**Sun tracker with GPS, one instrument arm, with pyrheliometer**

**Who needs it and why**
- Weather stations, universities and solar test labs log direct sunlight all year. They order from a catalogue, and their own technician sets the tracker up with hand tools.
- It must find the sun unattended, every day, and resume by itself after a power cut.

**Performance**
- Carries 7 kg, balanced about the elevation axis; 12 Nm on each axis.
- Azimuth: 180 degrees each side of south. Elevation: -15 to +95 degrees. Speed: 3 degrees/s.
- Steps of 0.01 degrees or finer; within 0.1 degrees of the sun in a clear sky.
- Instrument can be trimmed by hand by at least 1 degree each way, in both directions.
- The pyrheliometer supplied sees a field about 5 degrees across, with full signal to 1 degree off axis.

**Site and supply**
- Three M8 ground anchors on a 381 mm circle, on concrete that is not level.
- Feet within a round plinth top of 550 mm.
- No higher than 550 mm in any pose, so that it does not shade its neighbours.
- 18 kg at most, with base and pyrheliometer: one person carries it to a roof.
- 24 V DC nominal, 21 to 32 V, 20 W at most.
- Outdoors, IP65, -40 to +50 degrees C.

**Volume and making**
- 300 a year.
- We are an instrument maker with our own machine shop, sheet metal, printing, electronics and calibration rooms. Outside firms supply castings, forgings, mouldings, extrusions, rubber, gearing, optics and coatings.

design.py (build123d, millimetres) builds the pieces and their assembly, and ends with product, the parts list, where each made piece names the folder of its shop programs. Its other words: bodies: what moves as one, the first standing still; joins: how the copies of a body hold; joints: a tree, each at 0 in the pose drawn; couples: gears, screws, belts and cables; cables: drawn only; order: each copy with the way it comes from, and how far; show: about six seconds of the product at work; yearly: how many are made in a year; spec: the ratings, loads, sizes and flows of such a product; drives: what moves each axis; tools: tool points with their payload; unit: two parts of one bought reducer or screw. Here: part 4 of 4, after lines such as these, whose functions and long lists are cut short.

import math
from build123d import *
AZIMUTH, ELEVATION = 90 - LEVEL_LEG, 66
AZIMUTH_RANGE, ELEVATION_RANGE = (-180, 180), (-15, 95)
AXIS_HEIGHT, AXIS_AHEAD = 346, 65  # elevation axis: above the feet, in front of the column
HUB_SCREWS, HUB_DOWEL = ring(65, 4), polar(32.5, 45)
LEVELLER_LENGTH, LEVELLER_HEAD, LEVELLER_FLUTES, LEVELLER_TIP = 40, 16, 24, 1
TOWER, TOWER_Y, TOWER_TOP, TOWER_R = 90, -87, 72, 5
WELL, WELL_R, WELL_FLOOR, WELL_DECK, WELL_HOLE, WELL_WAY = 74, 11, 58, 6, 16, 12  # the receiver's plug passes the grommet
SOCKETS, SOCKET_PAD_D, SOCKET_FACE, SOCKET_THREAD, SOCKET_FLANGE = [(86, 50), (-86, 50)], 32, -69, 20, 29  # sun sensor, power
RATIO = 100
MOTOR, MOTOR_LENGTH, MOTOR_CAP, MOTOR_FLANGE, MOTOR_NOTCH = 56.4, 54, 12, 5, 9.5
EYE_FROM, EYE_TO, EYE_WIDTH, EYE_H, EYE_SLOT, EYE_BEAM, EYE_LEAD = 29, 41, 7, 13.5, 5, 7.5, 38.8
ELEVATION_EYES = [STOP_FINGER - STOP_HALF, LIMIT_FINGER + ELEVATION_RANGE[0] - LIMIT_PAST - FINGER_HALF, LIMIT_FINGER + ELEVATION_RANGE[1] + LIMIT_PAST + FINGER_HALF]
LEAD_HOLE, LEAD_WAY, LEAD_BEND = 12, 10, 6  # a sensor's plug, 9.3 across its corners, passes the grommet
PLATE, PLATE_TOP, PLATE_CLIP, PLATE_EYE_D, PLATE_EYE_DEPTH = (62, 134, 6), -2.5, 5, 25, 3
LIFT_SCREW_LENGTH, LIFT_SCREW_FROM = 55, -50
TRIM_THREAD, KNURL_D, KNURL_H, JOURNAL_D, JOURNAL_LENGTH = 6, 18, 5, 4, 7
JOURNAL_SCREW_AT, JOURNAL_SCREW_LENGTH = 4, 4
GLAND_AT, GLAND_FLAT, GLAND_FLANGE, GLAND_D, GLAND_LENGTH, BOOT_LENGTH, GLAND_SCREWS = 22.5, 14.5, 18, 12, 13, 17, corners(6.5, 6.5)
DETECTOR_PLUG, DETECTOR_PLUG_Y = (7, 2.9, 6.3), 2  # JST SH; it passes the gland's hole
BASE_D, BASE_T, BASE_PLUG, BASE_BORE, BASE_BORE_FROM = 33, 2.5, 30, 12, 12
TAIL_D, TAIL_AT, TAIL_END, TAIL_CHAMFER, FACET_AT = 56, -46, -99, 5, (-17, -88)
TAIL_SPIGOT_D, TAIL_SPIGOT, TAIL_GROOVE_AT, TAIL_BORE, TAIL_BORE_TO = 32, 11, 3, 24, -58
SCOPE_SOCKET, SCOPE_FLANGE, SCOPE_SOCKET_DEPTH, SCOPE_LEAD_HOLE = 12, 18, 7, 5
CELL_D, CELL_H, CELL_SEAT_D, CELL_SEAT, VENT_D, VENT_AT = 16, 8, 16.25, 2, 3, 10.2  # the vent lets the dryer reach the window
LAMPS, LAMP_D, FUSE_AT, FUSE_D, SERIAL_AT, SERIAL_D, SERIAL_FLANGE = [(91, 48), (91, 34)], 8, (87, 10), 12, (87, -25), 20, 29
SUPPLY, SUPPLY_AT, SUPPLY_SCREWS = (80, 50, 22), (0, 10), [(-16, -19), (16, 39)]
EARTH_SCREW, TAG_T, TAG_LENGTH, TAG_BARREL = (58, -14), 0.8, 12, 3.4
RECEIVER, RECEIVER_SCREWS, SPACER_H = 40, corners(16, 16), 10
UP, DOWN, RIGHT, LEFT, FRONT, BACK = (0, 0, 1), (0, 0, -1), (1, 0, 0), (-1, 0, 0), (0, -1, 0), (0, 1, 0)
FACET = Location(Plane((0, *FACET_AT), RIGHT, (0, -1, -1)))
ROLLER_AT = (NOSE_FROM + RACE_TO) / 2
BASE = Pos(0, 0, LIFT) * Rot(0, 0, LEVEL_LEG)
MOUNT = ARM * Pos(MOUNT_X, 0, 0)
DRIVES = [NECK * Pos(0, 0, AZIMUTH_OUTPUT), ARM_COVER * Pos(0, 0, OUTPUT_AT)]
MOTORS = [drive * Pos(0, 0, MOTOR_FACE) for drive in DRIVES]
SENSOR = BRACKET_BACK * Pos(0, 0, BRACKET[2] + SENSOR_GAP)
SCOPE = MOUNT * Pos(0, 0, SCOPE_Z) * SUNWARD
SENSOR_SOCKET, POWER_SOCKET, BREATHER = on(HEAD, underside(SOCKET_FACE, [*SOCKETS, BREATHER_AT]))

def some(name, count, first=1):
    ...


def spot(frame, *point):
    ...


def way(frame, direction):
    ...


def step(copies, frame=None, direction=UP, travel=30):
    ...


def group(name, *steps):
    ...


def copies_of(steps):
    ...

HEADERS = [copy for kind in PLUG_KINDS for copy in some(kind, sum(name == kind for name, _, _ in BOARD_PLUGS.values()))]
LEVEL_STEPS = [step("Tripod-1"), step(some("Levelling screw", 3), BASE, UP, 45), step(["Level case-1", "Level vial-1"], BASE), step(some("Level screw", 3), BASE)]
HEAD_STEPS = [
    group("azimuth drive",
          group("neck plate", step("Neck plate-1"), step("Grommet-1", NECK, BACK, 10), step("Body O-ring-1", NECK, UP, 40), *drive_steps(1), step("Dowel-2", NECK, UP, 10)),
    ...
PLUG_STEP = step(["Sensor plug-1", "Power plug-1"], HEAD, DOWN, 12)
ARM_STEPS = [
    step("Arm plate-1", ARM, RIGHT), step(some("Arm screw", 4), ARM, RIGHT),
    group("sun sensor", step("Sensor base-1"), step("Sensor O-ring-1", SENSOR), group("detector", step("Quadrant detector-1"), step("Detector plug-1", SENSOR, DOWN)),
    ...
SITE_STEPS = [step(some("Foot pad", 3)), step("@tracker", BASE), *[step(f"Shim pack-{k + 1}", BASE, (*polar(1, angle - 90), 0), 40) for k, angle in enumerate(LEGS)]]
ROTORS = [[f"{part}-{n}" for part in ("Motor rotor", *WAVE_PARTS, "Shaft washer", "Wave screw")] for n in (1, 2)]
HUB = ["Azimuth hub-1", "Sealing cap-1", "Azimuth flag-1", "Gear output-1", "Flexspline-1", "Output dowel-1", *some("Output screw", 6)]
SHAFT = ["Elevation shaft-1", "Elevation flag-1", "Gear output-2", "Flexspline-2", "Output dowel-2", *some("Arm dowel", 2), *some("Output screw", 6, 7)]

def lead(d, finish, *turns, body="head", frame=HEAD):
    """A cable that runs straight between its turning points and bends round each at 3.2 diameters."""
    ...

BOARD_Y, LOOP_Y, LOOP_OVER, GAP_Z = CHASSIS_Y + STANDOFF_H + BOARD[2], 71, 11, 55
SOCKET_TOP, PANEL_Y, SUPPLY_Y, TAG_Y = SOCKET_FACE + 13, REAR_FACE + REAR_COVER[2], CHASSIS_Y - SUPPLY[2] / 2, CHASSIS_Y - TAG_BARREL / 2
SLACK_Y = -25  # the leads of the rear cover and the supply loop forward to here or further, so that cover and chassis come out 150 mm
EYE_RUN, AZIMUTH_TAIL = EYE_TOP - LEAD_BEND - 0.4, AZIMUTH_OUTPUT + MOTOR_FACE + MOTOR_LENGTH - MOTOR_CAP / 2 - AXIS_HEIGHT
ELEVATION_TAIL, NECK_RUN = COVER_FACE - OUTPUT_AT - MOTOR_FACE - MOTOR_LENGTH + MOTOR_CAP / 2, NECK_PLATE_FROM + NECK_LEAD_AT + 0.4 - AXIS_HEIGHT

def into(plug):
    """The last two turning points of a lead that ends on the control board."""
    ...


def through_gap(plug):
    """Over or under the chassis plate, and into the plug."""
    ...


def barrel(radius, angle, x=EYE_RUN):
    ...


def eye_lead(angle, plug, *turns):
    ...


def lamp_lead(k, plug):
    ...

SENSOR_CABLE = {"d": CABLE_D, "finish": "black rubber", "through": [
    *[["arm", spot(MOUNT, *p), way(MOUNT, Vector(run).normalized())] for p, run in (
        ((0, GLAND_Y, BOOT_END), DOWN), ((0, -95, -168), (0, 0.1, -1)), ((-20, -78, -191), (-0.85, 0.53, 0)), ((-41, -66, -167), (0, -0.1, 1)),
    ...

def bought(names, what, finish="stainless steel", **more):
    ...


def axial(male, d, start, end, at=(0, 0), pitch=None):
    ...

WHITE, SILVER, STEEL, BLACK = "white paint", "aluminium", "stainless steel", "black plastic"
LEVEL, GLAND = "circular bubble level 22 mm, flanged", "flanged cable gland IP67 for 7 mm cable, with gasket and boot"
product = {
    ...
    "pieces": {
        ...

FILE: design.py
        **bought("Desiccant pack", "self-adhesive silica gel pack 15 g", "white plastic", grams=16), **bought("Tie anchor", "self-adhesive cable tie anchor 19 x 19", "white plastic", material="PA6", grams=1),
        **bought("Cable clip", "P-clip for 7 mm cable", "white plastic", material="PA6", grams=1),
        **bought("Quadrant detector", "silicon quadrant photodiode 10 x 10, common cathode, on carrier", "dark grey plastic", grams=2), **bought("Sensor pane", "glass window 6 x 1", "clear", material="glass"),
        **bought("Sensor gland", GLAND, "nickel", grams=12), **bought("Gland gasket, Cable boot", GLAND, "black rubber", material="rubber EPDM"),
        **bought("Thermopile", "thermopile detector capsule 16 x 8, black, with 5.2 mm aperture", "blackened steel", grams=12), **bought("Window", "quartz window 22 x 2", "clear", material="glass"),
        **bought("Dryer canister", "silica gel canister 11.8 x 22", "white plastic", grams=2),
        **bought("Instrument socket", "sealed signal socket M12 x 1", "nickel", grams=12, threads=[axial(True, SCOPE_SOCKET, 0, -5)]),

        **bought("Levelling screw", "socket cap screw M10 x 40 with knurled head and cone point, A2", material="stainless steel 304", threads=[axial(True, 10, 0, -LEVELLER_LENGTH)]),
        **bought("Shim pack", "slotted alignment shims 30 x 30 for M8, leaves of 0.05 to 2, A2", material="stainless steel 304"),
        **bought("Lift screw", "knurled thumb screw M6 x 55, A2", material="stainless steel 304", threads=[axial(True, TRIM_THREAD, 0, -LIFT_SCREW_LENGTH)]),
        **bought("Detector screw", "ISO4762 M2x5"), **bought("Gland screw", "ISO4762 M2x6"), **bought("Level screw", "ISO4762 M2.5x8"),
        **bought("Supply screw, Earth screw, Board screw, Bridge screw", "ISO4762 M3x6"), **bought("Serial screw, Clamp screw", "ISO4762 M3x8"), **bought("Photo sensor screw, Rest screw, Wave screw", "ISO4762 M3x10"),
        **bought("Lid screw", "ISO4762 M3x12"), **bought("Window screw", "ISO4762 M3x14"), **bought("Receiver screw, Block screw, Lug screw", "ISO4762 M3x16"), **bought("Aiming screw", "ISO4762 M3x20"),
        **bought("Tail screw", "ISO4762 M3x30"), **bought("Clip screw", "ISO4762 M4x8"), **bought("Cover screw, Chassis screw", "ISO4762 M4x10"), **bought("Motor screw, Neck screw, Arm screw, Frame screw, Bracket screw, Rear screw", "ISO4762 M4x12"),
        **bought("Carrier screw", "ISO4762 M4x14"), **bought("Ring screw", "ISO4762 M4x25"),
        **bought("Output screw", "ISO4762 M5x16"), **bought("Gear screw", "ISO4762 M5x40"), **bought("Tripod screw", "ISO4762 M6x18"),
        **bought("Hood screw", "ISO4026 M2x3"), **bought("Lock screw", "ISO4026 M5x10"), **bought("Lock pin", "brass pin 4 x 13", "brass", material="brass C360"),
        **bought("Journal screw", "set screw M3 x 4 with brass tip, A2", material="stainless steel 304", threads=[axial(True, 3, 0, -JOURNAL_SCREW_LENGTH)]),
        **bought("Dowel, Arm dowel, Tail dowel", "diamond dowel pin 3 x 8, hardened and ground stainless, shank 3 s6, head 2.98 h6 x 4", material="stainless steel 420"),
        **bought("Output dowel", "diamond dowel pin 4 x 16, hardened and ground stainless, shank 4 s6, head 3.98 h6 x 6", material="stainless steel 420"),
        **bought("Pivot pin", "ISO2338 3x14"), **bought("Stop pin", "ISO2338 8x30"),
        **bought("Wave washer", "DIN137 M6"), **bought("Stop nut", "ISO7040 M6"), **bought("Shaft washer", "wide washer 3.2 x 10 x 1, A2", material="stainless steel 304"),
        **bought("Collar washer", "PTFE thrust washer 8.2 x 14 x 1", "white plastic", material="PTFE"), **bought("Thrust washer", "PTFE thrust washer 6.2 x 12 x 1", "white plastic", material="PTFE"),
        **bought("Disc spring", "disc spring washer 8 x 3.2 x 0.5, free height 0.7, stainless", material="stainless spring steel 301"),
        **bought("Clamp stud", "ROD M4x25"), **bought("Clamp nut", "DIN466 M4"), **bought("Standoff", "STANDOFF M3x10"), **bought("Clinch nut", "CLINCH M3"),
    },
    "bodies": {
        "base": copies_of(LEVEL_STEPS + SITE_STEPS) + HUB + ["Dowel-1", *some("Tripod screw", 4)],
        "head": [name for name in copies_of([*HEAD_STEPS, PLUG_STEP]) if name not in HUB + SHAFT + ROTORS[0] + ROTORS[1]],
        "arm": SHAFT + copies_of(ARM_STEPS),
        "azimuth rotor": ROTORS[0],
        "elevation rotor": ROTORS[1],
    },
    # Locker cracks ASA and other plastics: the lid's screws go in dry, at 0.5 Nm, and no screw through a plastic part takes any.
    "joins": [
        *[[name, "Chassis plate-1", "press"] for name in some("Standoff", 4) + some("Clinch nut", 3)],
        *[[name, "Control board-1", "solder"] for name in HEADERS],
        *[[f"Seal holder-{n}", f"Motor adapter-{n}", "glue"] for n in (1, 2)],  # retaining compound: it shuts the grease in, and leaves the motor's seat unstrained
        *[[f"Motor seal-{n}", f"Seal holder-{n}", "press"] for n in (1, 2)], *[[f"Stop pin-{n}", "Arm cover-1", "press"] for n in (1, 2)],
        ["Output dowel-1", "Azimuth hub-1", "press"], ["Output dowel-2", "Elevation shaft-1", "press"],
        ["Hub seal-1", "Neck ring-1", "press"], ["Sealing cap-1", "Azimuth hub-1", "press"], ["Shaft seal-1", "Arm cover-1", "press"], ["Detector plug-1", "Quadrant detector-1", "solder"],
        ["Dowel-1", "Tripod-1", "press"], ["Dowel-2", "Neck plate-1", "press"], ["Dowel-3", "Arm cover-1", "press"], ["Dowel-4", "Arm cover-1", "press"],
        *[[name, "Elevation shaft-1", "press"] for name in some("Arm dowel", 2)], ["Pivot pin-1", "Pivot bridge-1", "press"], ["Tail dowel-1", "Detector body-1", "press"],
        ["Collar nut-1", "Lift screw-1", "glue"], ["Clamp stud-1", "Clamp block-1", "glue"],  # locked for good: the collar must turn with its screw to lift the plate
        *[[name, "Rear cover-1", "glue"] for name in some("Serial screw", 4)],  # thread sealant shuts their through holes
        ["Desiccant pack-1", "Rear cover-1", "glue"], ["Tie anchor-1", "Housing-1", "glue"],
        ["Sensor pane-1", "Sensor case-1", "glue"], ["Window-1", "Window ring-1", "glue"], ["Thermopile-1", "Detector body-1", "glue"],
        *[[f"Levelling screw-{n}", f"Foot pad-{n}", "rests"] for n in (1, 2, 3)], *[["Tripod-1", name, "rests"] for name in some("Shim pack", 3)],
    ],
    # The hand settings are drawn locked, as parts of their bodies: the levelling screws (10 mm), the side trim (3 degrees each way),
    #   the lift trim (1.3 degrees each way) and the sun sensor's three aiming screws
    # The trims are locked by the two lock nuts, the journal screws, the lift block's lock screw and the post's nut, which is drawn up solid;
    #   what play is left, in the pivot and the slider's guide, is under 0.03 degrees.
    # The ranges are the controller's. In elevation the limit sensors trip 2 degrees beyond them, and the stop pins stand 5 beyond.
    # azimuth has no stop. Its count, with sign and turn, is written to the board's FRAM at every step and outlasts a power cut.
    #   Homing runs back by that count and seeks the origin within 45 degrees of it; finding no edge there, or passing the vane's far edge
    #   by 2 degrees, stops the drive with a fault.
    "joints": [
        {"name": "azimuth", "type": "hinge", "on": "base", "moves": "head", "at": spot(DRIVES[0], 0, 0, ROLLER_AT), "axis": UP, "range": [end - AZIMUTH for end in AZIMUTH_RANGE]},
        {"name": "elevation", "type": "hinge", "on": "head", "moves": "arm", "at": spot(DRIVES[1], 0, 0, ROLLER_AT), "axis": LEFT, "range": [end - ELEVATION for end in ELEVATION_RANGE]},
        {"name": "azimuth rotor", "type": "hinge", "on": "head", "moves": "azimuth rotor", "at": spot(MOTORS[0], 0, 0, MOTOR_LENGTH / 2), "axis": UP},
        {"name": "elevation rotor", "type": "hinge", "on": "head", "moves": "elevation rotor", "at": spot(MOTORS[1], 0, 0, MOTOR_LENGTH / 2), "axis": LEFT},
    ],
    "couples": [
        {"follows": "azimuth rotor", "drive": "azimuth", "ratio": RATIO, "between": ["Wave generator-1", "Flexspline-1"], "unit": True},
        {"follows": "elevation rotor", "drive": "elevation", "ratio": -RATIO, "between": ["Wave generator-2", "Flexspline-2"], "unit": True},
    ],
    # At 0.7 A the motor gives 0.45 Nm while it steps; through 100:1 that is 27 Nm cold (60%) and 34 Nm warm.
    # A half step, four pulses to the driver, is 0.009 degrees. Without power, the gear's friction holds the balanced load.
    "drives": [{"joint": joint, "by": [f"Motor stator-{n}", f"Motor rotor-{n}"], "rated": 12, "peak": 27, "speed": 3, "brake": False} for n, joint in ((1, "azimuth"), (2, "elevation"))],
    # The 7 kg are balanced about the elevation axis. Under them, and in wind, the tripod stands on the site's three M8 anchors, which are left out
    "tools": [{"on": "Instrument plate-1", "at": spot(MOUNT, 0, 0, PLATE_TOP), "payload_kg": 7}],

    # Rails: 21 to 32 V DC, 1 A at most, from the power socket through the 2 A fuse, on push-on tags, to the supply module;
    #   24 V, 1.25 A from the supply module to the control board (J1); 5 V, 0.5 A from the board's converter U1.
    # Azimuth motor: driver U3, 0.7 A a phase, lead to J2. Elevation motor: driver U4, lead to J3. There are no brakes or encoders.
    #   Each driver's current is set by its shunts and by a divider from 5 V that holds its VREF pin at 2.5 V.
    # A limit blocks further steps toward it, the tracker has no stop button.
    # Sun sensor: detector plug, outer cable, sensor socket, lead to J8, amplifier U7. Its common cathode is fed from 5 V, and U7 holds the four anodes at 4.1 V;
    #   the sun's 1.1 mA pulls each output down from there, to 3.2 V when centred and to 0.5 V when all falls on one quadrant.
    # GPS receiver: J9. Serial socket: J10, driver U5. Lamps: J11, J12.
    # Earth: the power socket's third pole goes to the tag on the chassis plate, which lies on bare lugs of the housing; one standoff bonds the board's ground.
    #   The lines from the sun sensor and the serial socket have suppressors to that ground.
    # The pyrheliometer's socket is wired on site to a logger. A lead of several cores is drawn as one
    "cables": [
        SENSOR_CABLE,
        lead(5.7, "black rubber", (0, 0, 60), (0, 0, 115), frame=POWER_SOCKET),  # the power cable is 10 m long and hangs slack for the head's full turn; cut off here
        lead(2, "red plastic", (-91, 53, SOCKET_TOP), (-91, 53, -44), (-91, SLACK_Y - 10, -44), (-FUSE_AT[0], SLACK_Y - 10, -8), (-FUSE_AT[0], 64, -8), (-FUSE_AT[0], 64, FUSE_AT[1] - 5)),
        lead(2, "red plastic", *[(x, y, FUSE_AT[1]) for x, y in ((-FUSE_AT[0], PANEL_Y - 34), (-FUSE_AT[0], SLACK_Y - 50), (-70, SLACK_Y - 50), (-70, SUPPLY_Y), (-SUPPLY[0] / 2, SUPPLY_Y))]),
        lead(2, BLACK, (-83, 47, SOCKET_TOP), (-83, 47, -44), (-83, SLACK_Y - 30, -44), (-70, SLACK_Y - 30, 0), (-70, SUPPLY_Y, 0), (-SUPPLY[0] / 2, SUPPLY_Y, 0)),
        lead(2, "green plastic", (-83, 54, SOCKET_TOP), (-83, 54, -37), (-83, SLACK_Y - 15, -37), (-EARTH_SCREW[0], SLACK_Y - 15, -37), (-EARTH_SCREW[0], TAG_Y, -37), (-EARTH_SCREW[0], TAG_Y, EARTH_SCREW[1] - TAG_LENGTH)),
        lead(3, "red plastic", (-30, SUPPLY_Y, SUPPLY_AT[1] + SUPPLY[1] / 2), (-30, SUPPLY_Y, GAP_Z), *through_gap("supply")),
        lead(3.5, BLACK, (-MOTOR / 2 - 2, 0, AZIMUTH_TAIL), (-42, 0, AZIMUTH_TAIL), (-42, 0, -GAP_Z), *through_gap("azimuth motor")),
        lead(3.5, BLACK, (ELEVATION_TAIL, MOTOR / 2 + 2 - AXIS_AHEAD, 0), (ELEVATION_TAIL, -15, 0), (ELEVATION_TAIL, -15, GAP_Z), *through_gap("elevation motor")),
        lead(3, "blue plastic", (0, TOWER_Y, WELL_FLOOR + SPACER_H - 3), (0, TOWER_Y, 40), (20, -30, 40), (20, -5, GAP_Z), *through_gap("gps")),
        lead(2, "grey plastic", (0, EYE_LEAD, NECK_RUN - LEAD_BEND - 0.4), (0, EYE_LEAD, NECK_RUN), (0, 57, NECK_RUN), (0, 57, -GAP_Z), *through_gap("azimuth origin")),
        eye_lead(ELEVATION_EYES[0], "elevation origin", barrel(58, ELEVATION_EYES[0]), barrel(58, 250), barrel(64, 222)),
        eye_lead(ELEVATION_EYES[1], "lower limit", barrel(57, ELEVATION_EYES[1]), barrel(62, 120)),
        eye_lead(ELEVATION_EYES[2], "upper limit", barrel(55, ELEVATION_EYES[2])),
        lead(3, "yellow plastic", (*SOCKETS[0], SOCKET_TOP), (*SOCKETS[0], -30), (SOCKETS[0][0], LOOP_Y, -30), *into("sun sensor")),
        lead(2.5, "grey plastic", (-SERIAL_AT[0], PANEL_Y - 18, SERIAL_AT[1]), (-SERIAL_AT[0], SLACK_Y, SERIAL_AT[1]), (-79, SLACK_Y, -9), (-79, LOOP_Y, -9), *into("serial")),
        lamp_lead(0, "green lamp"), lamp_lead(1, "red lamp"),
        lead(1, "yellow plastic", *[(0, y, z) for y, z in ((6 - GLAND_FLAT, GLAND_AT), (-4.5, GLAND_AT), (-4.5, BASE_BORE_FROM + 2), (DETECTOR_PLUG_Y, BASE_BORE_FROM + 2), (DETECTOR_PLUG_Y, BASE_PLUG - DETECTOR_PLUG[2]))],
             body="arm", frame=SENSOR),
        lead(2, "yellow plastic", (0, 0, TAIL_BORE_TO - CELL_SEAT), (0, 0, FACET_AT[1] - FACET_AT[0]), spot(FACET, 0, 0, -5), body="arm", frame=SCOPE),
    ],
    "order": [group("tracker", *LEVEL_STEPS, step("Dowel-1", BASE), group("head", *HEAD_STEPS), step("@head", BASE, UP, 20),
                    *[{"put": [f"Tripod screw-{k + 1}"], "path": [[0, 0, -19], way(BASE, (2 * x, 2 * y, 0))]} for k, (x, y) in enumerate(HUB_SCREWS)], *ARM_STEPS, PLUG_STEP),
              *SITE_STEPS],
    "show": [
        {"move": {"azimuth": 40, "elevation": -ELEVATION}, "seconds": 1.2},
        {"move": {"azimuth": -AZIMUTH, "elevation": 10}, "seconds": 1.6},
        {"move": {"azimuth": -160, "elevation": -ELEVATION}, "seconds": 1.6},
        {"move": {"azimuth": -AZIMUTH, "elevation": ELEVATION_RANGE[0] - ELEVATION}, "seconds": 0.9},
        {"move": {"azimuth": 0, "elevation": 0}, "seconds": 1.1},
    ],
    "spec": {
        "grams": 16100,
        "volts": 24, "watts": 20, "ip": 65, "use": "outdoor", "celsius": [-40, 50],
        "mates": [["Tripod-1", "PCD 381"], ["Motor adapter-1", "NEMA 23"]],
        "loads": [{"joint": "azimuth", "newton_metres": 12}, {"joint": "elevation", "newton_metres": 12}, {"on": "Instrument plate-1", "newtons": 69, "way": DOWN, "at": spot(MOUNT, 0, 0, PLATE_TOP)}],
    },
}
